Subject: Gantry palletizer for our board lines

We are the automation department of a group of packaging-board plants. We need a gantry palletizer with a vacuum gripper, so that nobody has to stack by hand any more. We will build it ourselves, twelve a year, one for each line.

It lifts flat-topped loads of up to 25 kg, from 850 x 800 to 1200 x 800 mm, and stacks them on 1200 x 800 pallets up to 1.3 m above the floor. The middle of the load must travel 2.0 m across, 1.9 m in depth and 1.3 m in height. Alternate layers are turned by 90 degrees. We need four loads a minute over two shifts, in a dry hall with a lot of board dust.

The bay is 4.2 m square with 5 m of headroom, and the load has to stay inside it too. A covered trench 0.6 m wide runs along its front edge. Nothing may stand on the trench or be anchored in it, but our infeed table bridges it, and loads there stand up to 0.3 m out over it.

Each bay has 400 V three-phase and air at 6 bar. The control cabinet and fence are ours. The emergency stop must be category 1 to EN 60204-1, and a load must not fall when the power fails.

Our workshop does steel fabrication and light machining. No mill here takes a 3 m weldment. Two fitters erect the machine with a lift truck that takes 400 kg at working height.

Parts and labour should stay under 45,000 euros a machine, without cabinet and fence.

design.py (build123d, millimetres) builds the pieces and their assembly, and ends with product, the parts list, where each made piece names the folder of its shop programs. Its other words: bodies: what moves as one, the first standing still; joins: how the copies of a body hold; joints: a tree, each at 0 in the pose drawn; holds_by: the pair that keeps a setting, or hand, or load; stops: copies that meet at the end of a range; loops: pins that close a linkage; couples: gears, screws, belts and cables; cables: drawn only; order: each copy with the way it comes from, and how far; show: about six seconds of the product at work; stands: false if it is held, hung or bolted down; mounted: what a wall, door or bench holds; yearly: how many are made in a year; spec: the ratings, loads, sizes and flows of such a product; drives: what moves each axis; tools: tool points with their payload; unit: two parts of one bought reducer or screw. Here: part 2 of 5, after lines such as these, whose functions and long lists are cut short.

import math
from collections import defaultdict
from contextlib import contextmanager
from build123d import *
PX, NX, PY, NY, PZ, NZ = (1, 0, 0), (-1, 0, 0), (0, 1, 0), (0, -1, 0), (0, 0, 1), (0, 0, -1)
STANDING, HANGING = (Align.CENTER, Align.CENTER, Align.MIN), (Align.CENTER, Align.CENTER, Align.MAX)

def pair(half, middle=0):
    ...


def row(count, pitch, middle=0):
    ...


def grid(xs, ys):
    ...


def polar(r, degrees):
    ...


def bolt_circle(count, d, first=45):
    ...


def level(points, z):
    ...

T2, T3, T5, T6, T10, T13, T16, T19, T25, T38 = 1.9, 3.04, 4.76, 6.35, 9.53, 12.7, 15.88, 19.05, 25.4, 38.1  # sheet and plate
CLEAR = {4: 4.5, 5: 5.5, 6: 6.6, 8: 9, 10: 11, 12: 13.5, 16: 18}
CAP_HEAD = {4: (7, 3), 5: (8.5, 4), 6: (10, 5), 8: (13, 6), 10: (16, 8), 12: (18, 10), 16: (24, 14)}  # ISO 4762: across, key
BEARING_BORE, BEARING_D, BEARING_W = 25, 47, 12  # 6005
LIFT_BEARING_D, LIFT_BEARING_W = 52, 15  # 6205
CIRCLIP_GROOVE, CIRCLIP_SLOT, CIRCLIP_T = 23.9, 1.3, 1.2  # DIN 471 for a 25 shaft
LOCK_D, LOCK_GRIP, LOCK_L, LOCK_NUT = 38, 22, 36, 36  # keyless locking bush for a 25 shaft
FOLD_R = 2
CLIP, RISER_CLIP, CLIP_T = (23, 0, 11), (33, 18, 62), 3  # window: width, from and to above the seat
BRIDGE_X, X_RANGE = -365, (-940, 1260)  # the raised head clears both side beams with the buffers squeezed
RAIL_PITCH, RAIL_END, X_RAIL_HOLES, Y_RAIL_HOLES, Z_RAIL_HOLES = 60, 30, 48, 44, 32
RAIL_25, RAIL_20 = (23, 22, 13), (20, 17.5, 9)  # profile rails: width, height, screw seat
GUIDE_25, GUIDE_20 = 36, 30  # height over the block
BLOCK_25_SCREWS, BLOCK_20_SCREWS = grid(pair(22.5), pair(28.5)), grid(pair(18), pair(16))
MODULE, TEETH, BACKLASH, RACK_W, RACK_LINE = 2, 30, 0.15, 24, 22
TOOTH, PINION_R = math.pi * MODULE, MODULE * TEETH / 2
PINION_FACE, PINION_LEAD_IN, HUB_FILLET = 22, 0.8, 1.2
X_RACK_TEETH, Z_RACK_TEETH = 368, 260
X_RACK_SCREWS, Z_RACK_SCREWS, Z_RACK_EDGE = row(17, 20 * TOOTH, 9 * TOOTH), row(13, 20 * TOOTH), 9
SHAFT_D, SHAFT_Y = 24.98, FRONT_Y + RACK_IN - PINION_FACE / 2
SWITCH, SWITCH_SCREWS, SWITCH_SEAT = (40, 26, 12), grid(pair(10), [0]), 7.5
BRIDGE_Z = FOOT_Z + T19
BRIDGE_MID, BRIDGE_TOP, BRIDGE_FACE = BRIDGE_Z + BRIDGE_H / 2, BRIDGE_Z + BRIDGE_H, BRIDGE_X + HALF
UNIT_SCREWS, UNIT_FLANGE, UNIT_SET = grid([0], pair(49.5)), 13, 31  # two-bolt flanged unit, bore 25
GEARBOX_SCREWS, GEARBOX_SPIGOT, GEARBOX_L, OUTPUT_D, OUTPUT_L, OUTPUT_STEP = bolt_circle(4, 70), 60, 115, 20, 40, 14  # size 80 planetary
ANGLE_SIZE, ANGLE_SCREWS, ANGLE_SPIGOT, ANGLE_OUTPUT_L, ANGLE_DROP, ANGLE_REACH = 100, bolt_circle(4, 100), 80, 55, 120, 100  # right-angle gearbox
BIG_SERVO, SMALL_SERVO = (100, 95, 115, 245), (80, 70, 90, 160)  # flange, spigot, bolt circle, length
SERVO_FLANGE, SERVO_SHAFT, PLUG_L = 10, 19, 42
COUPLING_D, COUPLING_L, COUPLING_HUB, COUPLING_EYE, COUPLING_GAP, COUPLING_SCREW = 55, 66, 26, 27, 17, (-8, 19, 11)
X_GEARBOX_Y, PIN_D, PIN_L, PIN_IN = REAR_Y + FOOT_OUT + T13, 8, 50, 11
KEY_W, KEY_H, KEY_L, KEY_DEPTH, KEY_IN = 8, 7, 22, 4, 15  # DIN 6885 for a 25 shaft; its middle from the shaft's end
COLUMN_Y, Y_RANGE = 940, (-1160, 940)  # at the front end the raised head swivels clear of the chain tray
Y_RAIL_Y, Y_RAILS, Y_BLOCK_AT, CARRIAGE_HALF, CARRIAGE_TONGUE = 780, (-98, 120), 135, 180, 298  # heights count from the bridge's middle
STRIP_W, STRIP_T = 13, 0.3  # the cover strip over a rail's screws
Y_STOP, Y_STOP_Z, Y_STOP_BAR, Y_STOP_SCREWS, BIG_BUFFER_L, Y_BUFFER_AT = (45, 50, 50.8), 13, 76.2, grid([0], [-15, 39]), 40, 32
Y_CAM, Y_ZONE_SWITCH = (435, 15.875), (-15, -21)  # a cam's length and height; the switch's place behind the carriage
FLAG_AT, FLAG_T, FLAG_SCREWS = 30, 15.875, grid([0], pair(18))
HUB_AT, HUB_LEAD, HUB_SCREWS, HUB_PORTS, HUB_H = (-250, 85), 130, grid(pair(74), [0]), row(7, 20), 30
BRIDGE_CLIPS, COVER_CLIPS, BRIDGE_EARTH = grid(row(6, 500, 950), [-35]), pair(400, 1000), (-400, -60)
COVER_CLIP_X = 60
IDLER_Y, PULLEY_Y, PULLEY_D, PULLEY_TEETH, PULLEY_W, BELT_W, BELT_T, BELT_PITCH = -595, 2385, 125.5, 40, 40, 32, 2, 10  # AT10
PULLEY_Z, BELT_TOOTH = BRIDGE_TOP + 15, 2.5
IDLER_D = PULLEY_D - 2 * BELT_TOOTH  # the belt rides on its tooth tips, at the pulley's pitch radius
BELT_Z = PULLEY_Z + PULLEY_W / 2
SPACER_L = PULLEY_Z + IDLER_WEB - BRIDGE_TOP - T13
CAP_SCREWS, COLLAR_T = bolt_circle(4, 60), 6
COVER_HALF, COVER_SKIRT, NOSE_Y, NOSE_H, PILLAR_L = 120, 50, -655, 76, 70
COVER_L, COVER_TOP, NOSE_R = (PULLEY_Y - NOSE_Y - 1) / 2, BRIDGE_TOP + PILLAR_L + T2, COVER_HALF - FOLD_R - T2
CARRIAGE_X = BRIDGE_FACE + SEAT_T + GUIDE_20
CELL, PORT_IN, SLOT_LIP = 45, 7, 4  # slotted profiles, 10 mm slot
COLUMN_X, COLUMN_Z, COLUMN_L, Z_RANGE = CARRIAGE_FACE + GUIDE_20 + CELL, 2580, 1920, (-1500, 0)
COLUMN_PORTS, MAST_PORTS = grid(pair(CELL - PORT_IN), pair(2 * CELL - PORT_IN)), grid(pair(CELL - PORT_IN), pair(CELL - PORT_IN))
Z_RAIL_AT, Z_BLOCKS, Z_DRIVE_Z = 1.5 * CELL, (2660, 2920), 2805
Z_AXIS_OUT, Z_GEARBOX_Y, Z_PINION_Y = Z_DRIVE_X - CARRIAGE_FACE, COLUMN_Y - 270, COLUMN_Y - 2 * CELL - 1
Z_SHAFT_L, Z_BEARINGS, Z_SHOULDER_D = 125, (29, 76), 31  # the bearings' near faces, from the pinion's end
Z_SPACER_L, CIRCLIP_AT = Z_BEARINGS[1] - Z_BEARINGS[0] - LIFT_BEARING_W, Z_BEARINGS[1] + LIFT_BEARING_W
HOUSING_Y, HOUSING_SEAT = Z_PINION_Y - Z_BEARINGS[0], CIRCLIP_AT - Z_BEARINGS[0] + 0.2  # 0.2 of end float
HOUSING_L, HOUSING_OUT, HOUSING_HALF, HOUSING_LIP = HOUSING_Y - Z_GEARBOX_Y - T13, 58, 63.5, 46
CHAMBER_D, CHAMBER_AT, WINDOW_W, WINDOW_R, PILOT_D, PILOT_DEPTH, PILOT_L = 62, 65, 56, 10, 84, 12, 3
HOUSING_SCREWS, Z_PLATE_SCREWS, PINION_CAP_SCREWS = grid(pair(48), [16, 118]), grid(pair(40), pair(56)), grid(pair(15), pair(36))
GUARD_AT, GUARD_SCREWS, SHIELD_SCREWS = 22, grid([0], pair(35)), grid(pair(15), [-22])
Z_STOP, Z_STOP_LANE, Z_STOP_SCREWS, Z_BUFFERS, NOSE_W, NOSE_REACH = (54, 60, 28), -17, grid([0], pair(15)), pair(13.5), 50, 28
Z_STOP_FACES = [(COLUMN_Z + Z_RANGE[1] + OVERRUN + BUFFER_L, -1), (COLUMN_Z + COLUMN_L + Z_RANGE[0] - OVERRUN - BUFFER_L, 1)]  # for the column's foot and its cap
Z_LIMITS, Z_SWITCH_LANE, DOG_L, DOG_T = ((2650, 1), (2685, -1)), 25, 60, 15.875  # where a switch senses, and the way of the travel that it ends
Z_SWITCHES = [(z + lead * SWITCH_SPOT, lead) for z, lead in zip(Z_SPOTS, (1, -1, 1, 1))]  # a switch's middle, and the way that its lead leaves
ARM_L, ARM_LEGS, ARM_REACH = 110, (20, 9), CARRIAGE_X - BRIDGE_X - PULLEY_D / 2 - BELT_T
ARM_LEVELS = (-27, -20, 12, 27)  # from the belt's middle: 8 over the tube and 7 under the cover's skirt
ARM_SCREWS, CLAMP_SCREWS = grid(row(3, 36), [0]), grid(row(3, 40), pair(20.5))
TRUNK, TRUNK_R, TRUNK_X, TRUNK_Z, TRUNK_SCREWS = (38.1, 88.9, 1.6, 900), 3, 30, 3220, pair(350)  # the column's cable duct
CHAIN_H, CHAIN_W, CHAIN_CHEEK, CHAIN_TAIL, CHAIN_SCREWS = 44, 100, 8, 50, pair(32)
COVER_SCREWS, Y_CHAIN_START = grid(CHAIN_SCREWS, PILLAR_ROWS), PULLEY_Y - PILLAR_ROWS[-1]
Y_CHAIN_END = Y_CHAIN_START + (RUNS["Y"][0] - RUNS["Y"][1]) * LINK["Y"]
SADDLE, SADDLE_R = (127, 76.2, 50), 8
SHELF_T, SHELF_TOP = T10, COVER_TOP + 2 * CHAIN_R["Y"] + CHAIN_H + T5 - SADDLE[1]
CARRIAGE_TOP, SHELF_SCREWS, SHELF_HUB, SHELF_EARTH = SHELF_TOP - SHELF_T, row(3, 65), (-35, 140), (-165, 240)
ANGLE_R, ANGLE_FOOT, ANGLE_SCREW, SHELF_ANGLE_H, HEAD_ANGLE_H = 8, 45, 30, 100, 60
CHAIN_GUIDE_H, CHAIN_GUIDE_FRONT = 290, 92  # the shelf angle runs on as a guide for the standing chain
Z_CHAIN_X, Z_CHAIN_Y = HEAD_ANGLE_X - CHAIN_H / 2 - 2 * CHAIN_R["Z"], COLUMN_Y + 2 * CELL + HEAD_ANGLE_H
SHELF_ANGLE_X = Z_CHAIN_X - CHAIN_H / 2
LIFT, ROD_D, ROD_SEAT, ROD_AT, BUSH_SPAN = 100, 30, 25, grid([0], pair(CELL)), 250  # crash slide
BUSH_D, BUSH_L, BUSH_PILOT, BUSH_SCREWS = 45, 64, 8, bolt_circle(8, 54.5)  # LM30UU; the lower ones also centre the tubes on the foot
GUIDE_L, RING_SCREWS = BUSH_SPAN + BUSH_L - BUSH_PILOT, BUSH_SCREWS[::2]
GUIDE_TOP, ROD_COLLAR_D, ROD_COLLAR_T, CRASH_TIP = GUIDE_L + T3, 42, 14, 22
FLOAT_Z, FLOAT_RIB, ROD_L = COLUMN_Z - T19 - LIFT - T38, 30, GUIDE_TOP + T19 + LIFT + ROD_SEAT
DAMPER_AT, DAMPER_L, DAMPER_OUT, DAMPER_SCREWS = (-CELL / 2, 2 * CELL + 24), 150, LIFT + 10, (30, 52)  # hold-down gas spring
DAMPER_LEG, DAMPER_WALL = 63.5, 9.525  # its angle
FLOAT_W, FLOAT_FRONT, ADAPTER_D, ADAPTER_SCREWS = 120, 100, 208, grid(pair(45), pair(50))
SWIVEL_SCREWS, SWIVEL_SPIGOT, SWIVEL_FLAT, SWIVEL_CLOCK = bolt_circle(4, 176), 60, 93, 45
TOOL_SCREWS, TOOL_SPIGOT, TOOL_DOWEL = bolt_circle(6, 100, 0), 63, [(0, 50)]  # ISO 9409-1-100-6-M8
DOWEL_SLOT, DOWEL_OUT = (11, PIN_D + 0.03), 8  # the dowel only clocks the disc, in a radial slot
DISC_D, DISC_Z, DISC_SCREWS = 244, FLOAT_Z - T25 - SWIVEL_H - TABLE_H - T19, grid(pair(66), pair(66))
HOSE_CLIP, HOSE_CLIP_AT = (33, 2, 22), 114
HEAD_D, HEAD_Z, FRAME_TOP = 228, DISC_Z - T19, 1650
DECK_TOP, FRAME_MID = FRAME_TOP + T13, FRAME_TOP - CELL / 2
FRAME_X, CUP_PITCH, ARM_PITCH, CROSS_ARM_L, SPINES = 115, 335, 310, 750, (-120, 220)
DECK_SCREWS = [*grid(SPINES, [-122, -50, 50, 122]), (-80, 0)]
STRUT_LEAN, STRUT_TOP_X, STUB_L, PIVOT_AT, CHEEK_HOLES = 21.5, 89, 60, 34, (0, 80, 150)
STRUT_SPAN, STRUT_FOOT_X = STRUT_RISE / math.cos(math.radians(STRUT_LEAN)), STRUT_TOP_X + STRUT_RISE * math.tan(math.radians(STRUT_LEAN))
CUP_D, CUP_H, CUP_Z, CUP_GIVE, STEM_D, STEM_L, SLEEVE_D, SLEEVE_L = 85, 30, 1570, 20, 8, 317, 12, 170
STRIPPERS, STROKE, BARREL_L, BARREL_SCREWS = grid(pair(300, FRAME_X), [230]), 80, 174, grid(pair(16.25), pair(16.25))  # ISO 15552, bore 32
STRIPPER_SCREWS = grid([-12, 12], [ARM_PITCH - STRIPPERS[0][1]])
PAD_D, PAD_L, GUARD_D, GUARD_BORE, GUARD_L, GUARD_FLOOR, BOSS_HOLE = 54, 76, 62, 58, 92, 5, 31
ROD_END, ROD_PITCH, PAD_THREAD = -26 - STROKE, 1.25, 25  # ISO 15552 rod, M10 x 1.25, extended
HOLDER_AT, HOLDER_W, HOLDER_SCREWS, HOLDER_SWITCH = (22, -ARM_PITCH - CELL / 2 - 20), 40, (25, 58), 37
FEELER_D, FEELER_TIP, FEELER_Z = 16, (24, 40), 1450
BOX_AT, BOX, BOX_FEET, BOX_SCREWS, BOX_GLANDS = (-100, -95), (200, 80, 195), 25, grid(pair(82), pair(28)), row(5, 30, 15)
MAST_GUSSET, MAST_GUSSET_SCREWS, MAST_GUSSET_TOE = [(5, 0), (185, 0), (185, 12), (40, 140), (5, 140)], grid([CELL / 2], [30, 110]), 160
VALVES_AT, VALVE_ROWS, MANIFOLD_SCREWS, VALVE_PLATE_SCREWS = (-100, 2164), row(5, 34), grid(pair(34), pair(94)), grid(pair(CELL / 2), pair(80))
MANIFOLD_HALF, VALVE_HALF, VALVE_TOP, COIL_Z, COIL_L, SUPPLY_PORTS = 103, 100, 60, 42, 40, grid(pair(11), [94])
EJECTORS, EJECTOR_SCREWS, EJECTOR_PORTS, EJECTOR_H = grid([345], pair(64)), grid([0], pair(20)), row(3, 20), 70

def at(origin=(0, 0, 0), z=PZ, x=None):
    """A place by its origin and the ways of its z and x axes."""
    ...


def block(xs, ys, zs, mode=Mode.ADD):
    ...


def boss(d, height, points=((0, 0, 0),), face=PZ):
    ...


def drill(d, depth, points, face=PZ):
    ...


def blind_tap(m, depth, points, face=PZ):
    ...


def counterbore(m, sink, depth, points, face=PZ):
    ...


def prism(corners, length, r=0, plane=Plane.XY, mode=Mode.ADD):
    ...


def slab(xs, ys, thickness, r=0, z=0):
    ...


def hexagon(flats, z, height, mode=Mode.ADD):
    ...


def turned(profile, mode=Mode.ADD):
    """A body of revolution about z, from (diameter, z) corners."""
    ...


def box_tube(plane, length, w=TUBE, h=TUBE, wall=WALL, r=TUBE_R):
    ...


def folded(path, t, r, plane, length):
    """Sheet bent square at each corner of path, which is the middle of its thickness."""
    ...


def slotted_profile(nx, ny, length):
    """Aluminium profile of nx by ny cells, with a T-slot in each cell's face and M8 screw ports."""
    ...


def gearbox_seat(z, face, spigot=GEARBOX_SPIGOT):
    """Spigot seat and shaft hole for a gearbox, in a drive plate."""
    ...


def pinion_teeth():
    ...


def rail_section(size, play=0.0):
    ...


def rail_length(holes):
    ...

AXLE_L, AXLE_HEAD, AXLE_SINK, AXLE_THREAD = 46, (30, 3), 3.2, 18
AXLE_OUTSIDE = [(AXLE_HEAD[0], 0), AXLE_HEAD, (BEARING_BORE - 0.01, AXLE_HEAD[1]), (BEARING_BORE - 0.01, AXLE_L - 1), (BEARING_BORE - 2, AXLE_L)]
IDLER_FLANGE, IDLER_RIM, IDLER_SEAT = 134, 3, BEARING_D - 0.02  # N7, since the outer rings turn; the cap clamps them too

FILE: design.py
SPACER_D, SPACER_BORE, COLLAR_D = 30, 25.2, 31


def make_idler_axle():
    with BuildPart() as p:
        turned([(0, 0), *AXLE_OUTSIDE, (0, AXLE_L)])
        blind_tap(8, AXLE_THREAD, [(0, 0, AXLE_L)])
    return p.part


def make_idler_spacer():
    return sleeve(SPACER_D, SPACER_BORE, SPACER_L)


def make_end_collar():
    return sleeve(COLLAR_D, CLEAR[8], COLLAR_T)


def make_bearing_cap():
    with BuildPart() as p:
        add(sleeve(74, 42, T3))
        drill(CLEAR[4], T3, level(CAP_SCREWS, T3))
    return p.part


COVER_PATH = [(T2 / 2 - COVER_HALF, T2 - COVER_SKIRT), (T2 / 2 - COVER_HALF, T2 / 2), (COVER_HALF - T2 / 2, T2 / 2), (COVER_HALF - T2 / 2, T2 - COVER_SKIRT)]


def make_belt_cover():
    with BuildPart() as p:
        folded(COVER_PATH, T2, FOLD_R, Plane.XZ.offset(-COVER_L), COVER_L)
        with BuildSketch():
            Circle(NOSE_R)
            split(bisect_by=Plane.XZ)
        extrude(amount=T2)
        drill(7, T2, level(COVER_SCREWS, T2))
        drill(CLEAR[4], T2, level(grid(pair(COVER_CLIP_X), COVER_CLIPS), T2))
    return p.part


def make_cover_nose():
    with BuildPart() as p:
        add(sleeve(2 * (NOSE_R + T2), 2 * NOSE_R, NOSE_H))
        split(bisect_by=Plane.XZ)
    return p.part


# ================================================================ carriage; the plate's x runs along the bridge, its y is the height
Y_BLOCK_PLACES, Z_BLOCK_PLACES = grid(pair(Y_BLOCK_AT), [BRIDGE_MID + z for z in Y_RAILS]), grid(pair(Z_RAIL_AT), Z_BLOCKS)
Y_BLOCK_HOLES = [(x + u, y + v) for x, y in Y_BLOCK_PLACES for u, v in BLOCK_20_SCREWS]
Z_BLOCK_HOLES = [(x + v, y + u) for x, y in Z_BLOCK_PLACES for u, v in BLOCK_20_SCREWS]
BLOCK_SINK, HOUSING_SINK = 23.2, 16  # M5 x 20 then enters 5.1 of the blocks' 6
HOUSING_HOLES = [(HOUSING_Y - along - COLUMN_Y, Z_DRIVE_Z + z) for z, along in HOUSING_SCREWS]
ARM_HOLES, FLAG_HOLES = [(x, BELT_Z) for x, _ in ARM_SCREWS], [(FLAG_AT, BRIDGE_MID + y) for _, y in FLAG_SCREWS]
Z_STOP_PLACES = [(face - out * Z_STOP[1] / 2, out) for face, out in Z_STOP_FACES]


def make_carriage_plate():
    low, (waist, shoulder), nose, neck = BRIDGE_Z + 5, pair(65, Z_DRIVE_Z), -255, 95
    tongue = [(x, z) for z, order in zip(pair(-30, BRIDGE_MID + Y_STOP_Z), (1, -1)) for x in (-CARRIAGE_HALF, -CARRIAGE_TONGUE)[::order]]  # meets the front buffer
    arch = [(-112, low), (-82, FLOAT_Z + LIFT + 4), (82, FLOAT_Z + LIFT + 4), (112, low)]  # for the swivel, with the crash slide pushed in
    with BuildPart() as p:
        prism([(-CARRIAGE_HALF, low), *arch, (CARRIAGE_HALF, low), (CARRIAGE_HALF, waist), (neck, shoulder), (neck, CARRIAGE_TOP), (-neck, CARRIAGE_TOP),
               (-neck, shoulder), (nose, shoulder), (nose, waist), (-CARRIAGE_HALF, waist), *tongue], T38, 12)
        counterbore(5, BLOCK_SINK, T38, level(Y_BLOCK_HOLES, T38))
        counterbore(5, BLOCK_SINK, T38, level(Z_BLOCK_HOLES, 0), NZ)
        counterbore(6, T38 - T19, T38, level(ARM_HOLES + FLAG_HOLES, T38))
        counterbore(10, HOUSING_SINK, T38, level(HOUSING_HOLES, 0), NZ)
        blind_tap(8, 18, [(Z_STOP_LANE, z + along, T38) for z, _ in Z_STOP_PLACES for _, along in Z_STOP_SCREWS])
        blind_tap(4, 10, [(Z_SWITCH_LANE, z + along, T38) for z, _ in Z_SWITCHES for along, _ in SWITCH_SCREWS])
        blind_tap(4, 10, [(Y_ZONE_SWITCH[0] + along, BRIDGE_MID + Y_ZONE_SWITCH[1], 0) for along, _ in SWITCH_SCREWS], NZ)
        blind_tap(6, 16, [(x, CARRIAGE_TOP, T38 / 2) for x in SHELF_SCREWS], PY)
    return p.part


def make_belt_arm():
    """Reaches under the cover's skirt, from the belt's back (x = 0) to the carriage plate"""
    (low, floor, back, top), (near, far) = ARM_LEVELS, ARM_LEGS
    with BuildPart() as p:
        with BuildSketch(Plane.XY.offset(-ARM_L / 2)):
            Polygon((0, low), (ARM_REACH, low), (ARM_REACH, back), (ARM_REACH - far, back), (ARM_REACH - far, floor), (near, floor), (near, top), (0, top), align=None)
        extrude(amount=ARM_L)
        blind_tap(5, 12, [(0, y, z) for z, y in CLAMP_SCREWS], NX)
        drill(6, far, [(ARM_REACH, y, z) for z, y in ARM_SCREWS], PX)
    return p.part


def make_switch_flag():
    with BuildPart() as p:
        Box(T19, 120, FLAG_T, align=STANDING)
        drill(6, FLAG_T, level(FLAG_SCREWS, FLAG_T))
    return p.part


Z_BUFFER_SEATS = [(x, Z_STOP[1] / 2, GUIDE_20 / 2) for x in Z_BUFFERS]


def make_z_stop():
    w, h, t = Z_STOP
    with BuildPart() as p:
        slab(pair(w / 2), pair(h / 2), t, 1)
        counterbore(8, 8.5, t, level(Z_STOP_SCREWS, t))
        blind_tap(6, 13, Z_BUFFER_SEATS, PY)
    return p.part


def make_z_drive_plate():
    with BuildPart() as p:
        slab((-Z_AXIS_OUT, HOUSING_OUT), pair(HOUSING_HALF), T13, 4)
        boss(PILOT_D - 0.04, PILOT_L, face=NZ)  # centres the gearbox on the pinion's bearings
        gearbox_seat(T13, PZ)
        drill(CLEAR[6], T13 + PILOT_L, level(GEARBOX_SCREWS + Z_PLATE_SCREWS, T13))
    return p.part


def make_pinion_housing():
    """Bearing seat, then the coupling's chamber with its window, then the drive plate's register."""
    with BuildPart() as p:
        slab((-Z_AXIS_OUT, HOUSING_OUT), pair(HOUSING_HALF), HOUSING_L)
        drill(HOUSING_LIP, HOUSING_L, [(0, 0, HOUSING_L)])
        drill(LIFT_BEARING_D, HOUSING_SEAT, [(0, 0, 0)], NZ)
        drill(CHAMBER_D, HOUSING_L - CHAMBER_AT, [(0, 0, HOUSING_L)])
        drill(PILOT_D, PILOT_DEPTH, [(0, 0, HOUSING_L)])
        chamfer([p.faces().sort_by(Axis.Z)[end].inner_wires()[0].edge() for end in (0, -1)], 0.3)
        with BuildSketch(Plane.YZ):
            with Locations((0, CHAMBER_AT)):
                RectangleRounded(WINDOW_W, HOUSING_L, WINDOW_R, align=(Align.CENTER, Align.MIN))
        extrude(amount=HOUSING_OUT, mode=Mode.SUBTRACT)
        blind_tap(5, 11, level(PINION_CAP_SCREWS, 0), NZ)
        blind_tap(6, 14, level(Z_PLATE_SCREWS, HOUSING_L))
        blind_tap(10, 21, [(-Z_AXIS_OUT, y, z) for y, z in HOUSING_SCREWS], NX)
        blind_tap(6, 13, [(HOUSING_OUT, y, GUARD_AT) for _, y in GUARD_SCREWS], PX)
        for side in (-1, 1):
            blind_tap(4, 10, [(x, side * HOUSING_HALF, -y) for x, y in SHIELD_SCREWS], (0, side, 0))
    return p.part


KEY_SEAT = at((SHAFT_D / 2 - KEY_DEPTH, 0, Z_SHAFT_L - KEY_IN), PX, PZ)
JOURNAL = BEARING_BORE + 0.01  # k5
Z_SHAFT_OUTSIDE = [(Z_SHOULDER_D, PINION_FACE), (Z_SHOULDER_D, Z_BEARINGS[0]), (JOURNAL, Z_BEARINGS[0]), (JOURNAL, CIRCLIP_AT), (CIRCLIP_GROOVE, CIRCLIP_AT),
                   (CIRCLIP_GROOVE, CIRCLIP_AT + CIRCLIP_SLOT), (SHAFT_D, CIRCLIP_AT + CIRCLIP_SLOT), (SHAFT_D, Z_SHAFT_L - 1), (SHAFT_D - 2, Z_SHAFT_L)]


def make_pinion_shaft():  # the teeth that carry the column are cut on the shaft itself
    with BuildPart() as p:
        pinion_teeth()
        turned([(0, PINION_FACE), *Z_SHAFT_OUTSIDE, (0, Z_SHAFT_L)])
        fillet(p.faces().filter_by(Plane.XY).sort_by(Axis.Z)[1].inner_wires()[0].edges(), HUB_FILLET)
        with BuildSketch(Plane(KEY_SEAT)):
            SlotOverall(KEY_L, KEY_W)
        extrude(amount=KEY_H, mode=Mode.SUBTRACT)
    return p.part


def make_bearing_spacer():
    return sleeve(SPACER_D, SPACER_BORE, Z_SPACER_L)


def make_pinion_cap():
    with BuildPart() as p:
        slab(pair(32), pair(44), T3, 10)
        drill(HOUSING_LIP, T3, [(0, 0, T3)])
        drill(CLEAR[5], T3, level(PINION_CAP_SCREWS, T3))
    return p.part


def make_pinion_guard():
    with BuildPart() as p:
        slab((-38, GUARD_AT + Z_BEARINGS[0] - 2), pair(75), T2, 10)
        drill(CLEAR[6], T2, level(GUARD_SCREWS, T2))
    return p.part


def make_pinion_shield():  # above and below the Z pinion, 3 clear of rack and column
    reach = Z_BEARINGS[0] - 2
    with BuildPart() as p:
        prism([(-53, -32), (57, -32), (57, reach - RACK_W), (25, reach - RACK_W), (25, reach), (-53, reach)], T2, 2)
        drill(CLEAR[4], T2, level(SHIELD_SCREWS, T2))
    return p.part


SHELF_EDGE_HOLES, SADDLE_HOLES = grid([T38 / 2], SHELF_SCREWS), [(BRIDGE_X - CARRIAGE_X + x, Y_CHAIN_END - COLUMN_Y) for x in CHAIN_SCREWS]


def make_chain_shelf():
    (left, right), tail, guide = pair(68, BRIDGE_X - CARRIAGE_X), Y_CHAIN_END - COLUMN_Y + 28, SHELF_ANGLE_X - ANGLE_FOOT - CARRIAGE_X - 5
    with BuildPart() as p:
        prism([(T38, -92), (T38, 230), (right, 340), (right, tail), (left, tail), (guide, 205), (guide, 45), (-150, -92)], SHELF_T, 8)
        drill(CLEAR[6], SHELF_T, level(SHELF_EDGE_HOLES + SADDLE_HOLES, SHELF_T))
        drill(6, SHELF_T, level([(SHELF_ANGLE_X - ANGLE_SCREW - CARRIAGE_X, Z_CHAIN_Y - COLUMN_Y + y) for y in CHAIN_SCREWS] + [SHELF_EARTH], SHELF_T))
        drill(4, SHELF_T, [(SHELF_HUB[0], SHELF_HUB[1] + along, SHELF_T) for along, _ in HUB_SCREWS])
    return p.part


def make_chain_saddle():
    w, h, length = SADDLE
    with BuildPart() as p:
        box_tube(Plane.XZ, length, w, h, T5, SADDLE_R)
        drill(CLEAR[6], T5, [(x, 0, h / 2) for x in CHAIN_SCREWS])
        drill(CLEAR[6], T5, [(x, 0, -h / 2) for x in CHAIN_SCREWS], NZ)
    return p.part


def angle_path(top):
    return [(T5 / 2, top), (T5 / 2, T5 / 2), (ANGLE_FOOT, T5 / 2)]


def chain_angle(bolts, top, front):
    with BuildPart() as p:
        folded(angle_path(top), T5, ANGLE_R, Plane.XZ.offset(-front), front + CHAIN_W / 2)
        drill(CLEAR[6], T5, level(grid([ANGLE_SCREW], CHAIN_SCREWS), T5))
        drill(CLEAR[6], T5, [(0, y, z) for y, z in bolts], NX)
    return p.part


HEAD_ANGLE_TOP = HEAD_ANGLE_H + CHAIN_W / 2


def make_shelf_angle():
    return chain_angle(grid(CHAIN_SCREWS, [SHELF_ANGLE_H]), CHAIN_GUIDE_H, CHAIN_GUIDE_FRONT)


def make_head_angle():
    return chain_angle([(0, HEAD_ANGLE_H + z) for z in CHAIN_SCREWS], HEAD_ANGLE_TOP, CHAIN_W / 2)


# ================================================================ column and wrist
def make_column():
    with BuildPart() as p:
        slotted_profile(2, 4, COLUMN_L)
        drill(8, 24, level(COLUMN_PORTS, COLUMN_L))
        drill(8, 24, level(COLUMN_PORTS, 0), NZ)
        drill(12, 3, [(0, 2 * CELL, GUIDE_TOP + ROD_COLLAR_T / 2)], PY)  # M12 x 1 for the crash switch
    return p.part


def nut_bar(holes, m):
    with BuildPart() as p:
        Box(holes[-1] - holes[0] + 30, 15.875, T6, align=HANGING)
        drill(m, T6, [(x, 0, 0) for x in holes])
    return p.part


def make_rail_slot_bar():
    return nut_bar(row(Z_RAIL_HOLES, RAIL_PITCH), 5)


def make_rack_slot_bar():
    return nut_bar(Z_RACK_SCREWS, 6)


DOG_SCREWS = grid(pair(15), [0])


def make_z_dog():  # a target for the Z switches
    with BuildPart() as p:
        Box(DOG_L, DOG_T, DOG_T, align=STANDING)
        counterbore(6, 6.5, DOG_T, level(DOG_SCREWS, DOG_T))
    return p.part


def column_end():
    """End plate of the column, with the nose that lands on a Z stop's buffers."""
    (left, right), half, (near, far) = pair(CELL + 3), 2 * CELL + 3, pair(NOSE_W / 2, Z_STOP_LANE)
    prism([(left, -half), (right, -half), (right, half), (left, half), (left, far), (-CELL - NOSE_REACH, far), (-CELL - NOSE_REACH, near), (left, near)], T19, 3)


def make_column_cap():
    with BuildPart() as p:
        column_end()
        drill(CLEAR[8], T19, level(COLUMN_PORTS, T19))
    return p.part


def make_column_duct():
    w, depth, wall, length = TRUNK
    with BuildPart() as p:
        box_tube(Plane.XY, length, w, depth, wall, TRUNK_R)
        drill(CLEAR[6], wall, [(CELL / 2 - TRUNK_X, -depth / 2, z) for z in TRUNK_SCREWS], NY)
        drill(13, wall, [(CELL / 2 - TRUNK_X, depth / 2, z) for z in TRUNK_SCREWS], PY)  # for the driver
    return p.part


BUSH_HOLES, RING_HOLES = ([(x + u, y + v) for x, y in ROD_AT for u, v in screws] for screws in (BUSH_SCREWS, RING_SCREWS))


def make_column_foot():
    with BuildPart() as p:
        column_end()
        counterbore(8, 9, T19, level(COLUMN_PORTS, 0), NZ)
        drill(ROD_D + 3, T19, level(ROD_AT, T19))
        drill(BUSH_D, BUSH_PILOT, level(ROD_AT, T19))
        counterbore(5, 6, T19, level(BUSH_HOLES, 0), NZ)
    return p.part


GUIDE_D, GUIDE_BORE, ROD_THREAD = 63.5, 38.1, 20
GUIDE_SEATS = [[(BUSH_D + 1, 0), (BUSH_D + 0.01, 0.5), (BUSH_D + 0.01, depth + 0.2), (GUIDE_BORE, depth + 0.2)] for depth in (BUSH_L - BUSH_PILOT, BUSH_L)]  # H7
ROD_PRESS, ROD_RUN = ROD_D + 0.04, ROD_D - 0.01  # s6 in the float plate, g6 in the bushings
ROD_OUTSIDE = [(ROD_D - 2, 0), (ROD_PRESS, 1), (ROD_PRESS, ROD_SEAT - 1), (ROD_RUN, ROD_SEAT), (ROD_RUN, ROD_L - 1), (ROD_D - 2, ROD_L)]


def make_guide_tube():  # holds a rod's two bushings apart, against the head's tilting
    with BuildPart() as p:
        turned([(GUIDE_D, GUIDE_L), (GUIDE_D, 0), *GUIDE_SEATS[0], *[(d, GUIDE_L - z) for d, z in GUIDE_SEATS[1][::-1]]])
        blind_tap(5, 14, level(RING_SCREWS, GUIDE_L))
        blind_tap(5, 14, level(BUSH_SCREWS, 0), NZ)
    return p.part


def make_guide_ring():  # shuts the upper bushing in and carries the rod's collar
    with BuildPart() as p:
        add(sleeve(66.5, ROD_D + 3, T3))
        drill(CLEAR[5], T3, level(RING_SCREWS, T3))
    return p.part


def make_guide_rod():
    with BuildPart() as p:
        turned([(0, 0), *ROD_OUTSIDE, (0, ROD_L)])
        blind_tap(8, ROD_THREAD, [(0, 0, ROD_L)])
        blind_tap(8, ROD_THREAD, [(0, 0, 0)], NZ)
    return p.part


def make_rod_collar():  # carries the head, and is what the crash switch senses
    return sleeve(ROD_COLLAR_D, CLEAR[8], ROD_COLLAR_T)


def make_float_plate():
    span = (-FLOAT_FRONT, DAMPER_AT[1] + 14)
    with BuildPart() as p:
        slab(pair(FLOAT_W / 2), span, T19, 6)
        slab(pair(FLOAT_RIB), span, T38)
        drill(ROD_D, ROD_SEAT, level(ROD_AT, T38))
        counterbore(8, 8.5, T38, level(ROD_AT, 0), NZ)
        drill(10, T19, level(ADAPTER_SCREWS, T19))
        drill(14, T19, level(COLUMN_PORTS, T19))  # for the foot's screws and their driver
        blind_tap(8, 14, [(*DAMPER_AT, T38)])
    return p.part


def make_damper_angle():
    leg, wall = DAMPER_LEG, DAMPER_WALL
    with BuildPart() as p:
        prism([(0, 0), (leg, 0), (leg, wall), (wall, wall), (wall, leg), (0, leg)], 36, plane=Plane.XZ.offset(-18))
        drill(CLEAR[8], wall, [(DAMPER_AT[1] - 2 * CELL, 0, wall)])
        drill(CLEAR[6], wall, [(0, 0, z) for z in DAMPER_SCREWS], NX)
    return p.part


# ================================================================ tool
def make_swivel_adapter():
    with BuildPart() as p:
        boss(ADAPTER_D, T25)
        drill(SWIVEL_SPIGOT, T25, [(0, 0, T25)])
        counterbore(10, 11, T25, level(ADAPTER_SCREWS, 0), NZ)
        drill(8, T25, [Vector(hole).rotate(Axis.Z, SWIVEL_CLOCK) for hole in level(SWIVEL_SCREWS, T25)])
    return p.part


DOWEL_SEAT = at((*TOOL_DOWEL[0], T19 - DOWEL_OUT - 1), PZ, PY)


def make_swivel_disc():
    with BuildPart() as p:
        boss(DISC_D, T19)
        drill(TOOL_SPIGOT, T19, [(0, 0, T19)])
        counterbore(8, 8.5, T19, level(TOOL_SCREWS, 0), NZ)
        drill(8, T19, level(DISC_SCREWS, T19))
        blind_tap(4, 10, [(HOSE_CLIP_AT, 0, T19)])
        with BuildSketch(Plane(DOWEL_SEAT)):
            SlotOverall(*DOWEL_SLOT)
        extrude(amount=T19, mode=Mode.SUBTRACT)
    return p.part


def make_mast_head():
    with BuildPart() as p:
        boss(HEAD_D, T19)
        counterbore(8, 9, T19, level([*MAST_PORTS, (STRUT_TOP_X, 0)], T19))
        drill(CLEAR[8], T19, level(DISC_SCREWS, T19))
        drill(60, T19, [(0, 0, T19)])
    return p.part


def ported_profile(cells, length, ports, ends=(NZ, PZ)):
    slotted_profile(cells, cells, length)
    for end in ends:
        drill(8, 24, level(ports, length if end == PZ else 0), end)


def make_mast():
    with BuildPart() as p:
        ported_profile(2, HEAD_Z - DECK_TOP, MAST_PORTS)
    return p.part


def make_mast_gusset():
    with BuildPart() as p:
        prism(MAST_GUSSET, T10, 3)
        drill(CLEAR[6], T10, level(MAST_GUSSET_SCREWS, T10))
        blind_tap(5, 14, [(MAST_GUSSET_TOE, 0, T10 / 2)], NY)
    return p.part


def make_spine():
    with BuildPart() as p:
        ported_profile(1, ARM_PITCH - CELL, [(0, 0)])
    return p.part


def make_strut_stub():
    with BuildPart() as p:
        ported_profile(1, STUB_L, [(0, 0)], [NZ])
        drill(CLEAR[8], CELL, [(0, CELL / 2, PIVOT_AT)], PY)
    return p.part


def make_strut():
    with BuildPart() as p:
        slotted_profile(1, 1, STRUT_SPAN - 2 * CELL)
        drill(CLEAR[8], CELL, [(0, CELL / 2, z - CELL) for hole in CHEEK_HOLES[1:] for z in (hole, STRUT_SPAN - hole)], PY)
    return p.part


def make_strut_cheek():
    with BuildPart() as p:
        with BuildSketch():
            with Locations((CHEEK_HOLES[-1] / 2, 0)):
                SlotCenterToCenter(CHEEK_HOLES[-1], CELL)
        extrude(amount=T5)
        drill(CLEAR[8], T5, level(grid(CHEEK_HOLES, [0]), T5))
    return p.part


PLUNGER_HOLE = SLEEVE_D + 0.5
CORE_SINK = 13  # screw heads bear on the profile's core, under the slot
SPINE_BOLTS, STRUT_BOLTS = [(CELL / 2, 0, x - FRAME_X + CROSS_ARM_L / 2) for x in SPINES], [(0, -CELL / 2, STRUT_FOOT_X - FRAME_X + CROSS_ARM_L / 2)]


def make_outer_arm():
    with BuildPart() as p:
        slotted_profile(1, 1, CROSS_ARM_L)
        drill(PLUNGER_HOLE, CELL, [(0, CELL / 2, z) for z in pair(CUP_PITCH, CROSS_ARM_L / 2)], PY)
        counterbore(8, CORE_SINK, CELL, SPINE_BOLTS, PX)
    return p.part


def make_middle_arm():
    with BuildPart() as p:
        slotted_profile(1, 1, CROSS_ARM_L)
        drill(PLUNGER_HOLE, CELL, [(0, CELL / 2, z) for z in pair(CUP_PITCH, CROSS_ARM_L / 2)], PY)
        counterbore(8, CORE_SINK, CELL, STRUT_BOLTS, NY)
    return p.part


BOX_HOLES = [(BOX_AT[0] + x, BOX_AT[1] + y) for x, y in BOX_SCREWS]


def make_deck():
    tongue = EJECTORS[0][0] + 40
    with BuildPart() as p:
        prism([(-200, -140), (263, -140), (tongue, -92), (tongue, 92), (263, 140), (-200, 140)], T13, 8)
        with BuildSketch():  # lightening windows
            with Locations(*grid([100], pair(72))):
                RectangleRounded(85, 85, 12)
            with Locations((-30, 90)):
                RectangleRounded(120, 55, 12)
        extrude(amount=T13, mode=Mode.SUBTRACT)
        drill(CLEAR[8], T13, level([*MAST_PORTS, (STRUT_FOOT_X, 0)], T13))
        drill(CLEAR[6], T13, level(DECK_SCREWS + BOX_HOLES, T13))
        drill(CLEAR[5], T13, [(MAST_GUSSET_TOE, -CELL - T10 / 2, T13)])
        drill(5, T13, [(x + u, y + v, T13) for x, y in EJECTORS for u, v in EJECTOR_SCREWS])
    return p.part


def make_valve_plate():
    with BuildPart() as p:
        slab((VALVES_AT[0] - 46, 38), pair(MANIFOLD_HALF), T6, 6)
        drill(CLEAR[6], T6, level(VALVE_PLATE_SCREWS, T6))
        drill(4, T6, [(VALVES_AT[0] + x, y, T6) for x, y in MANIFOLD_SCREWS])
    return p.part


def make_stripper_plate():
    tail = STRIPPER_SCREWS[0][1] + 18
    with BuildPart() as p:
        prism([(-45, -34), (45, -34), (45, 50), (20, 62), (20, tail), (-20, tail), (-20, 62), (-45, 50)], T10, 5)
        drill(BOSS_HOLE, T10, [(0, 0, T10)])
        drill(CLEAR[6], T10, level(BARREL_SCREWS + STRIPPER_SCREWS, T10))
    return p.part


def make_pad_sleeve():
    with BuildPart() as p:
        turned([(BOSS_HOLE, 0), (GUARD_D, 0), (GUARD_D, GUARD_L), (GUARD_BORE, GUARD_L), (GUARD_BORE, GUARD_FLOOR), (BOSS_HOLE, GUARD_FLOOR)])
        drill(CLEAR[6], GUARD_FLOOR, level(BARREL_SCREWS, 0), NZ)
    return p.part


PAD_OUTSIDE = [(PAD_D - 12, 0), (PAD_D, 6), (PAD_D, PAD_L - 3), (PAD_D - 6, PAD_L)]
FEELER_L = FRAME_TOP - FEELER_Z
FEELER_OUTSIDE = [(FEELER_TIP[0] - 6, 0), (FEELER_TIP[0], 3), FEELER_TIP, (FEELER_D - 0.15, FEELER_TIP[1]), (FEELER_D - 0.15, FEELER_L - 1), (FEELER_D - 2, FEELER_L)]


def make_stripper_pad():
    with BuildPart() as p:
        turned([(0, 0), *PAD_OUTSIDE, (0, PAD_L)])
        drill(10, PAD_THREAD, [(0, 0, PAD_L)])
        drill(8.8, PAD_THREAD + 3 * ROD_PITCH, [(0, 0, PAD_L)])
    return p.part


def make_feeler():
    with BuildPart() as p:
        turned([(0, 0), *FEELER_OUTSIDE, (0, FEELER_L)])
        blind_tap(8, 18, [(0, 0, FEELER_L)])
    return p.part


def make_feeler_holder():
    with BuildPart() as p:
        slab((-18, 72), pair(HOLDER_W / 2), CELL, 3)
        drill(FEELER_D, CELL, [(0, 0, CELL)])
        blind_tap(4, 10, [(HOLDER_SWITCH + x, 0, CELL) for x, _ in SWITCH_SCREWS])
        drill(CLEAR[6], HOLDER_W, [(x, -HOLDER_W / 2, CELL / 2) for x in HOLDER_SCREWS], NY)
    return p.part


# ================================================================ bought parts
def sleeve(d, bore, length):
    with BuildPart() as p:
        boss(d, length)
        drill(bore, length, [(0, 0, length)])
    return p.part


def make_cap_screw(m, length):
    with BuildPart() as p:
        boss(CAP_HEAD[m][0], m)
        boss(m, length, face=NZ)
        hexagon(CAP_HEAD[m][1], m / 2, m, Mode.SUBTRACT)
    return p.part

def make_button_screw(length):  # M6
    with BuildPart() as p:
        turned([(0, -length), (6, -length), (6, 0), (10.5, 0), (10.5, 1), (6, 3.3), (0, 3.3)])
        hexagon(4, 1.2, 3, Mode.SUBTRACT)
    return p.part


def make_set_screw():  # M6 x 6
    with BuildPart() as p:
        boss(6, 6, face=NZ)
        hexagon(3, -2, 2, Mode.SUBTRACT)
    return p.part


def make_nut(m, flats, height):
    with BuildPart() as p:
        hexagon(flats, 0, height)
        drill(m, height, [(0, 0, height)])
    return p.part


def make_key():
    with BuildPart() as p:
        with BuildSketch():
            SlotOverall(KEY_L - 0.2, KEY_W)
        extrude(amount=KEY_H)
    return p.part


def make_cable_clip(w, low, high):
    """Its screw is at the origin; the cables run along y."""
    with BuildPart() as p:
        block((-6, 7), pair(6), (0, CLIP_T))
        block((7, w + 11), pair(6), (0, high + 2))
        block((9, w + 9), pair(6), (low, high), Mode.SUBTRACT)
        drill(CLEAR[4], CLIP_T, [(0, 0, CLIP_T)])
    return p.part


def make_earth_lug():
    with BuildPart() as p:
        boss(12, 1)
        block((0, 12), pair(3), (0, 1))
        block((10, 20), pair(3), (0, 6))
        drill(6.4, 1, [(0, 0, 1)])
    return p.part


def make_dowel(length):
    with BuildPart() as p:
        boss(PIN_D, length)
    return p.part


def make_slot_nut():
    with BuildPart() as p:
        block(pair(9), pair(8), (-SLOT_LIP - 6, -SLOT_LIP))
        block(pair(9), pair(4.8), (-SLOT_LIP, -0.8))
        drill(6, 10, [(0, 0, 0)])
    return p.part


def make_pillar():
    with BuildPart() as p:
        hexagon(13, 0, PILLAR_L)
        boss(6, 10, face=NZ)
        drill(6, 16, [(0, 0, PILLAR_L)])
    return p.part


def make_rail(size, holes, m):  # HGR20 has holes of 6, HGR25 of 7
    _, height, seat = size
    screws = [(x, 0, height) for x in row(holes, RAIL_PITCH)]
    with BuildPart() as p:
        prism(rail_section(size), rail_length(holes), plane=Plane.YZ.offset(-rail_length(holes) / 2))
        drill(m + 1, height, screws)
        drill(CAP_HEAD[m][0] + 1, height - seat, screws)
    return p.part


def make_y_rail():
    with BuildPart() as p:
        add(make_rail(RAIL_20, Y_RAIL_HOLES, 5))
        block(pair(rail_length(Y_RAIL_HOLES) / 2), pair(STRIP_W / 2 + 0.2), pair(STRIP_T, RAIL_20[1]), Mode.SUBTRACT)
    return p.part


def make_cover_strip():
    with BuildPart() as p:
        Box(rail_length(Y_RAIL_HOLES), STRIP_W, STRIP_T, align=HANGING)
    return p.part


def make_flanged_block():
    with BuildPart() as p:
        block(pair(42), pair(23.5), (5.5, GUIDE_25 - 1))  # end caps with wipers
        block(pair(29), pair(35), (GUIDE_25 - 14, GUIDE_25))
        boss(7, 9, [(42, 0, 29)], PX)  # grease nipple
        prism(rail_section(RAIL_25, 0.03), 100, plane=Plane.YZ.offset(-50), mode=Mode.SUBTRACT)
        drill(8, 14, level(BLOCK_25_SCREWS, GUIDE_25))
    return p.part


def make_narrow_block():
    with BuildPart() as p:
        block(pair(38.5), pair(21), (5, GUIDE_20 - 1))
        block(pair(25), pair(22), (4.6, GUIDE_20))
        boss(7, 6, [(38.5, 0, 24)], PX)
        prism(rail_section(RAIL_20, 0.03), 100, plane=Plane.YZ.offset(-50), mode=Mode.SUBTRACT)
        drill(5, 6, level(BLOCK_20_SCREWS, GUIDE_20))
    return p.part


def rack_bar(teeth):
    """Along x, its back on z = 0, with a gap at x = 0."""
    lean = math.tan(math.radians(20)) * MODULE
    tooth = [(TOOTH / 4 - 1.25 * lean, -1.25), (TOOTH / 4 + lean, 1), (3 * TOOTH / 4 - lean, 1), (3 * TOOTH / 4 + 1.25 * lean, -1.25)]
    edge = [((k - teeth / 2) * TOOTH + x, RACK_LINE + z * MODULE) for k in range(teeth) for x, z in tooth]
    prism([(edge[0][0], 0), (edge[-1][0], 0), *edge[::-1]], RACK_W, plane=Plane.XZ.offset(-RACK_W / 2))


def make_x_rack():
    with BuildPart() as p:
        rack_bar(X_RACK_TEETH)
        drill(6, 13, [(x, 0, 0) for x in X_RACK_SCREWS], NZ)
    return p.part


def make_z_rack():
    with BuildPart() as p:
        rack_bar(Z_RACK_TEETH)
        counterbore(6, 10, RACK_W, [(x, -RACK_W / 2, Z_RACK_EDGE) for x in Z_RACK_SCREWS], NY)
    return p.part


def make_buffer(d, length, m, stud):
    with BuildPart() as p:
        boss(d, length)
        fillet(p.edges().sort_by(Axis.Z)[-1], d / 8)
        boss(m, stud, face=NZ)
    return p.part


def make_proximity_switch():
    with BuildPart() as p:
        Box(*SWITCH, align=STANDING)
        counterbore(4, SWITCH[2] - SWITCH_SEAT, SWITCH[2], level(SWITCH_SCREWS, SWITCH[2]))
    return p.part


def make_crash_switch():
    with BuildPart() as p:
        boss(12, 50, [(0, 0, -CRASH_TIP)])
        hexagon(17, 0, 4)
    return p.part


def insert_profile(play):
    return [(34 + play, 2), (34 + play, 8 - play), (44 + play, 8 - play), (44 + play, 22 + play), (34 + play, 22 + play), (34 + play, 36)]


def make_unit_housing():
    with BuildPart() as p:
        prism([(-11, -65), (11, -65), (36, 0), (11, 65), (-11, 65), (-36, 0)], UNIT_FLANGE, 10)
        boss(62, 26)
        turned([(0, 0), (34, 0), *insert_profile(0.06), (0, 36)], Mode.SUBTRACT)
        drill(11.5, UNIT_FLANGE, level(UNIT_SCREWS, UNIT_FLANGE))  # their play sets the mesh
    return p.part


def make_unit_insert():
    with BuildPart() as p:
        turned([(BEARING_BORE, 2), *insert_profile(0), (BEARING_BORE, 36)])
        drill(6, 8, [(-17, 0, UNIT_SET)], NX)
    return p.part


def key(d, zs, play=0.0):
    """A 6 x 6 parallel key (DIN 6885) on a shaft, or with play its keyway."""
    block((-d / 2 - 2.5 - 10 * play, 0), pair(3 + play), zs, Mode.SUBTRACT if play else Mode.ADD)


def coupling_sectors(count, first, angle, z, height):
    with BuildSketch(Plane.XY.offset(z)) as sectors:
        with PolarLocations(0, count, first):
            Polygon(polar(5, -angle / 2), polar(COUPLING_D, -angle / 2), polar(COUPLING_D, angle / 2), polar(5, angle / 2), align=None)
        Circle(COUPLING_D / 2, mode=Mode.INTERSECT)
        Circle(COUPLING_EYE / 2 + 3, mode=Mode.SUBTRACT)
    extrude(sectors.sketch, height, dir=PZ)


def make_coupling_hub(bore, key_w=0, key_over=0):
    with BuildPart() as p:
        add(sleeve(COUPLING_D, bore, COUPLING_HUB))
        coupling_sectors(4, 22.5, 28, COUPLING_HUB, COUPLING_L - 2 * COUPLING_HUB - 1)
        if key_w:
            block((-bore / 2 - key_over, 0), pair(key_w / 2 + 0.02), (0, COUPLING_HUB), Mode.SUBTRACT)
        else:
            drill(PIN_D, COUPLING_D, [(COUPLING_D / 2, 0, PIN_IN)], PX)
        block(pair(0.75), (0, COUPLING_D / 2), (0, COUPLING_HUB), Mode.SUBTRACT)
        drill(11, 20, [COUPLING_SCREW], PX)
        drill(CLEAR[6], 8, [COUPLING_SCREW], NX)
        drill(6, 32, [COUPLING_SCREW], NX)
    return p.part


def make_coupling_spider():
    width = COUPLING_L - 2 * COUPLING_HUB
    with BuildPart() as p:
        add(sleeve(COUPLING_EYE + 6, COUPLING_EYE, width))
        coupling_sectors(8, 0, 17, 0, width)
    return p.part


def make_locking_bush():
    with BuildPart() as p:
        boss(LOCK_D, LOCK_GRIP)
        hexagon(LOCK_NUT, LOCK_GRIP, LOCK_L - LOCK_GRIP)
        drill(SHAFT_D, LOCK_L, [(0, 0, LOCK_L)])
        block((0, LOCK_D / 2), pair(0.75), (0, LOCK_GRIP), Mode.SUBTRACT)
    return p.part


def make_circlip():
    with BuildPart() as p:
        boss(30, CIRCLIP_T)
        block((0, 16.5), pair(6), (0, CIRCLIP_T))
        drill(CIRCLIP_GROOVE, CIRCLIP_T, [(0, 0, CIRCLIP_T)])
        drill(2, CIRCLIP_T, level(grid([14], pair(3.5)), CIRCLIP_T))
        block((0, 17), pair(1), (0, CIRCLIP_T), Mode.SUBTRACT)
    return p.part


def rotor_profile(size, play):
    """Shaft, magnets, brake disc and encoder disc."""
    flange, _, _, length = size
    steps = [(25, 4, -22), (flange / 2, -22, -0.55 * length), (20, -0.55 * length, -0.66 * length), (0.65 * flange, -0.66 * length, -0.69 * length),
             (12, -0.69 * length, -0.88 * length), (36, -0.88 * length, -0.9 * length)]
    return [corner for k, (d, top, low) in enumerate(steps) for grow in [play if k % 2 else -play] for corner in ((d + play, top + grow), (d + play, low - grow))]


def servo_sockets(size):
    return [(x, size[0] / 2 + 14, 25 - 0.6 * size[3]) for x in pair(14)]


def make_servo_case(size, m):
    flange, spigot, circle, length = size
    h, cut = flange / 2, 0.36 * flange / 2
    room = rotor_profile(size, 0.08)
    with BuildPart() as p:
        slab(pair(h), pair(h), SERVO_FLANGE, 6, -SERVO_FLANGE)
        prism([(h, -cut), (h, cut), (cut, h), (-cut, h), (-h, cut), (-h, -cut), (-cut, -h), (cut, -h)], 0.75 * length - SERVO_FLANGE, 5, Plane.XY.offset(-0.75 * length))
        boss(flange - 4, length, face=NZ)  # encoder cap
        fillet(p.edges().sort_by(Axis.Z)[0], 10)
        boss(spigot - 0.03, 3)
        for x, y, z in servo_sockets(size):
            block(pair(12.5, x), (h - 10, y + 12.5), (z - 36, z - 10))
        boss(23, 10, servo_sockets(size), NZ)
        turned([(0, room[-1][1]), *room[::-1], (0, room[0][1])], Mode.SUBTRACT)
        drill(CLEAR[m], SERVO_FLANGE, level(bolt_circle(4, circle), 0))
    return p.part


def make_servo_rotor(size):
    body = rotor_profile(size, 0)
    with BuildPart() as p:
        turned([(0, body[-1][1]), *body[::-1], (SERVO_SHAFT, 4), (SERVO_SHAFT, 39), (SERVO_SHAFT - 2, 40), (0, 40)])
        key(SERVO_SHAFT, (12, 37))
    return p.part


def make_motor_plug():
    with BuildPart() as p:
        turned([(23, -8), (26, -8), (26, 22), (18, 30), (18, PLUG_L), (0, PLUG_L), (0, 0), (23, 0)])
    return p.part


def gearbox_nose(spigot, neck, m, screws):
    boss(spigot - 0.03, 3)
    turned([(0, -50.05), (56.1, -50.05), (56.1, -19.95), (neck + 0.06, -19.95), (neck + 0.06, 3), (0, 3)], Mode.SUBTRACT)
    drill(m, 2.5 * m, level(screws, 0))


def motor_adapter(mouth, face, size, m, reach):
    """The room of the input hub and the motor's seat, behind the face at mouth."""
    place = at(mouth, face)
    drill(size[1], 4, [mouth], face)
    drill(30.06, 10, [mouth], face)
    drill(40.1, 36.1, [(place * Pos(0, 0, -9.95)).position], face)
    drill(14.06, reach, [mouth], face)
    drill(m, 18, [(place * Pos(x, y)).position for x, y in bolt_circle(4, size[2])], face)


def make_gearbox_case():
    with BuildPart() as p:
        boss(80, GEARBOX_L, face=NZ)
        slab(pair(BIG_SERVO[0] / 2), pair(BIG_SERVO[0] / 2), 40, 6, -GEARBOX_L)
        gearbox_nose(GEARBOX_SPIGOT, OUTPUT_D + 5, 6, GEARBOX_SCREWS)
        motor_adapter((0, 0, -GEARBOX_L), NZ, BIG_SERVO, 8, GEARBOX_L - 40)
    return p.part


def make_angle_gearbox_case():
    h = ANGLE_SIZE / 2
    with BuildPart() as p:
        slab(pair(h), pair(h), ANGLE_DROP + h, 8, -ANGLE_DROP - h)
        block(pair(SMALL_SERVO[0] / 2), (0, ANGLE_REACH), pair(SMALL_SERVO[0] / 2, -ANGLE_DROP))
        gearbox_nose(ANGLE_SPIGOT, BEARING_BORE + 5, 8, ANGLE_SCREWS)
        drill(14.06, ANGLE_DROP, [(0, 0, 0)])
        motor_adapter((0, ANGLE_REACH, -ANGLE_DROP), PY, SMALL_SERVO, 5, ANGLE_REACH + 12)
        block(pair(9), pair(9), pair(9, -ANGLE_DROP), Mode.SUBTRACT)
    return p.part


def output_shaft(d, length):
    turned([(0, -50), (56, -50), (56, -20), (d + 5, -20), (d + 5, OUTPUT_STEP), (d - 0.02, OUTPUT_STEP), (d - 0.02, length - 1), (d - 2, length), (0, length)])


def make_gearbox_output():
    with BuildPart() as p:
        output_shaft(OUTPUT_D, OUTPUT_L)
        drill(14.06, 18, [(0, 0, -50)], NZ)  # the sun's room in the planet carrier
        key(OUTPUT_D, (OUTPUT_STEP + 2, OUTPUT_L - 2))
    return p.part


def make_angle_gearbox_output():
    with BuildPart() as p:
        output_shaft(BEARING_BORE, ANGLE_OUTPUT_L)
        boss(14, ANGLE_DROP - 8, face=NZ)  # to the bevel stage
    return p.part


def make_gearbox_input(reach):
    with BuildPart() as p:
        turned([(SERVO_SHAFT, 4), (30, 4), (30, 10), (40, 10), (40, 46), (14, 46), (14, reach), (0, reach), (0, 42), (SERVO_SHAFT, 42)])
        key(SERVO_SHAFT, (4, 42), 0.02)
    return p.part


def make_drive_pulley():
    with BuildPart() as p:
        turned([(LOCK_D, 0), (IDLER_FLANGE, 0), (IDLER_FLANGE, IDLER_RIM), (PULLEY_D, IDLER_RIM), (PULLEY_D, PULLEY_W - IDLER_RIM), (IDLER_FLANGE, PULLEY_W - IDLER_RIM),
                (IDLER_FLANGE, PULLEY_W), (90, PULLEY_W), (90, LOCK_GRIP), (LOCK_D, LOCK_GRIP)])
        with BuildSketch(Plane.XY.offset(IDLER_RIM)):
            with PolarLocations(PULLEY_D / 2, PULLEY_TEETH):
                Polygon((-BELT_TOOTH, -2.6), (0.5, -4), (0.5, 4), (-BELT_TOOTH, 2.6), align=None)
        extrude(amount=PULLEY_W - 2 * IDLER_RIM, mode=Mode.SUBTRACT)
    return p.part


def make_belt():
    with BuildPart() as p:
        with BuildSketch():
            SlotCenterToCenter(PULLEY_Y - IDLER_Y, PULLEY_D + 2 * BELT_T, rotation=90)
            SlotCenterToCenter(PULLEY_Y - IDLER_Y, PULLEY_D, rotation=90, mode=Mode.SUBTRACT)
        extrude(amount=BELT_W / 2, both=True)
        with BuildSketch(Plane(at((0, (IDLER_Y - PULLEY_Y) / 2, 0)))):
            Circle((PULLEY_D + BELT_T) / 2)
            Circle(IDLER_D / 2, mode=Mode.SUBTRACT)
            split(bisect_by=Plane.XZ)
        extrude(amount=BELT_W / 2, both=True)
    return p.part


def make_belt_clamp():
    with BuildPart() as p:
        block(pair(ARM_L / 2), pair(27), (0, 10))
        block(pair(ARM_L / 2), pair(BELT_W / 2 + 0.5), (0, BELT_T), Mode.SUBTRACT)
        for x in row(11, BELT_PITCH):
            block(pair(3, x), pair(BELT_W / 2 + 0.5), (0, BELT_T + BELT_TOOTH), Mode.SUBTRACT)
        drill(CLEAR[5], 10, level(CLAMP_SCREWS, 10))
    return p.part


def chain_cheek(pin_x, root_x, inner):
    """Half of a side plate: the inner leaf carries the pin, the outer one its eye."""
    outside, leaf = CHAIN_W / 2, CHAIN_CHEEK / 2 - 0.03
    with BuildSketch(Plane.XZ.offset(outside - (CHAIN_CHEEK if inner else leaf))) as side:
        with Locations(((pin_x + root_x) / 2, 0)):
            Rectangle(abs(root_x - pin_x), CHAIN_H)
        with Locations((pin_x, 0)):
            Circle(CHAIN_H / 2)
            if not inner:
                Circle(9.04, mode=Mode.SUBTRACT)
    extrude(side.sketch, leaf)
    if inner:
        boss(18, CHAIN_CHEEK + 1, [(pin_x, CHAIN_CHEEK - outside, 0)], NY)


LEAF, CHEEK_SPAN = CHAIN_H / 2 + 1, (-CHAIN_W / 2, CHAIN_CHEEK - CHAIN_W / 2)


def make_chain_link(pitch):
    with BuildPart() as p:
        chain_cheek(0, LEAF, True)
        block((LEAF, pitch - LEAF), CHEEK_SPAN, pair(CHAIN_H / 2))
        chain_cheek(pitch, pitch - LEAF, False)
        mirror(about=Plane.XZ)
        for z in pair(16.5):
            block(pair(11, pitch / 2 - 8.5), pair(CHEEK_SPAN[1]), pair(1.5, z))
    return p.part


def make_chain_bracket(side):
    """The fixed end (side -1) has the eyes, the moving end (side 1) the pins."""
    span = (side * LEAF, side * (CHAIN_TAIL + 15))
    with BuildPart() as p:
        chain_cheek(0, side * LEAF, side > 0)
        block(span, CHEEK_SPAN, pair(CHAIN_H / 2))
        mirror(about=Plane.XZ)
        block(span, pair(CHAIN_W / 2), (-CHAIN_H / 2, 5 - CHAIN_H / 2))
        drill(CLEAR[6], 5, level(grid([side * CHAIN_TAIL], CHAIN_SCREWS), -CHAIN_H / 2), NZ)
    return p.part
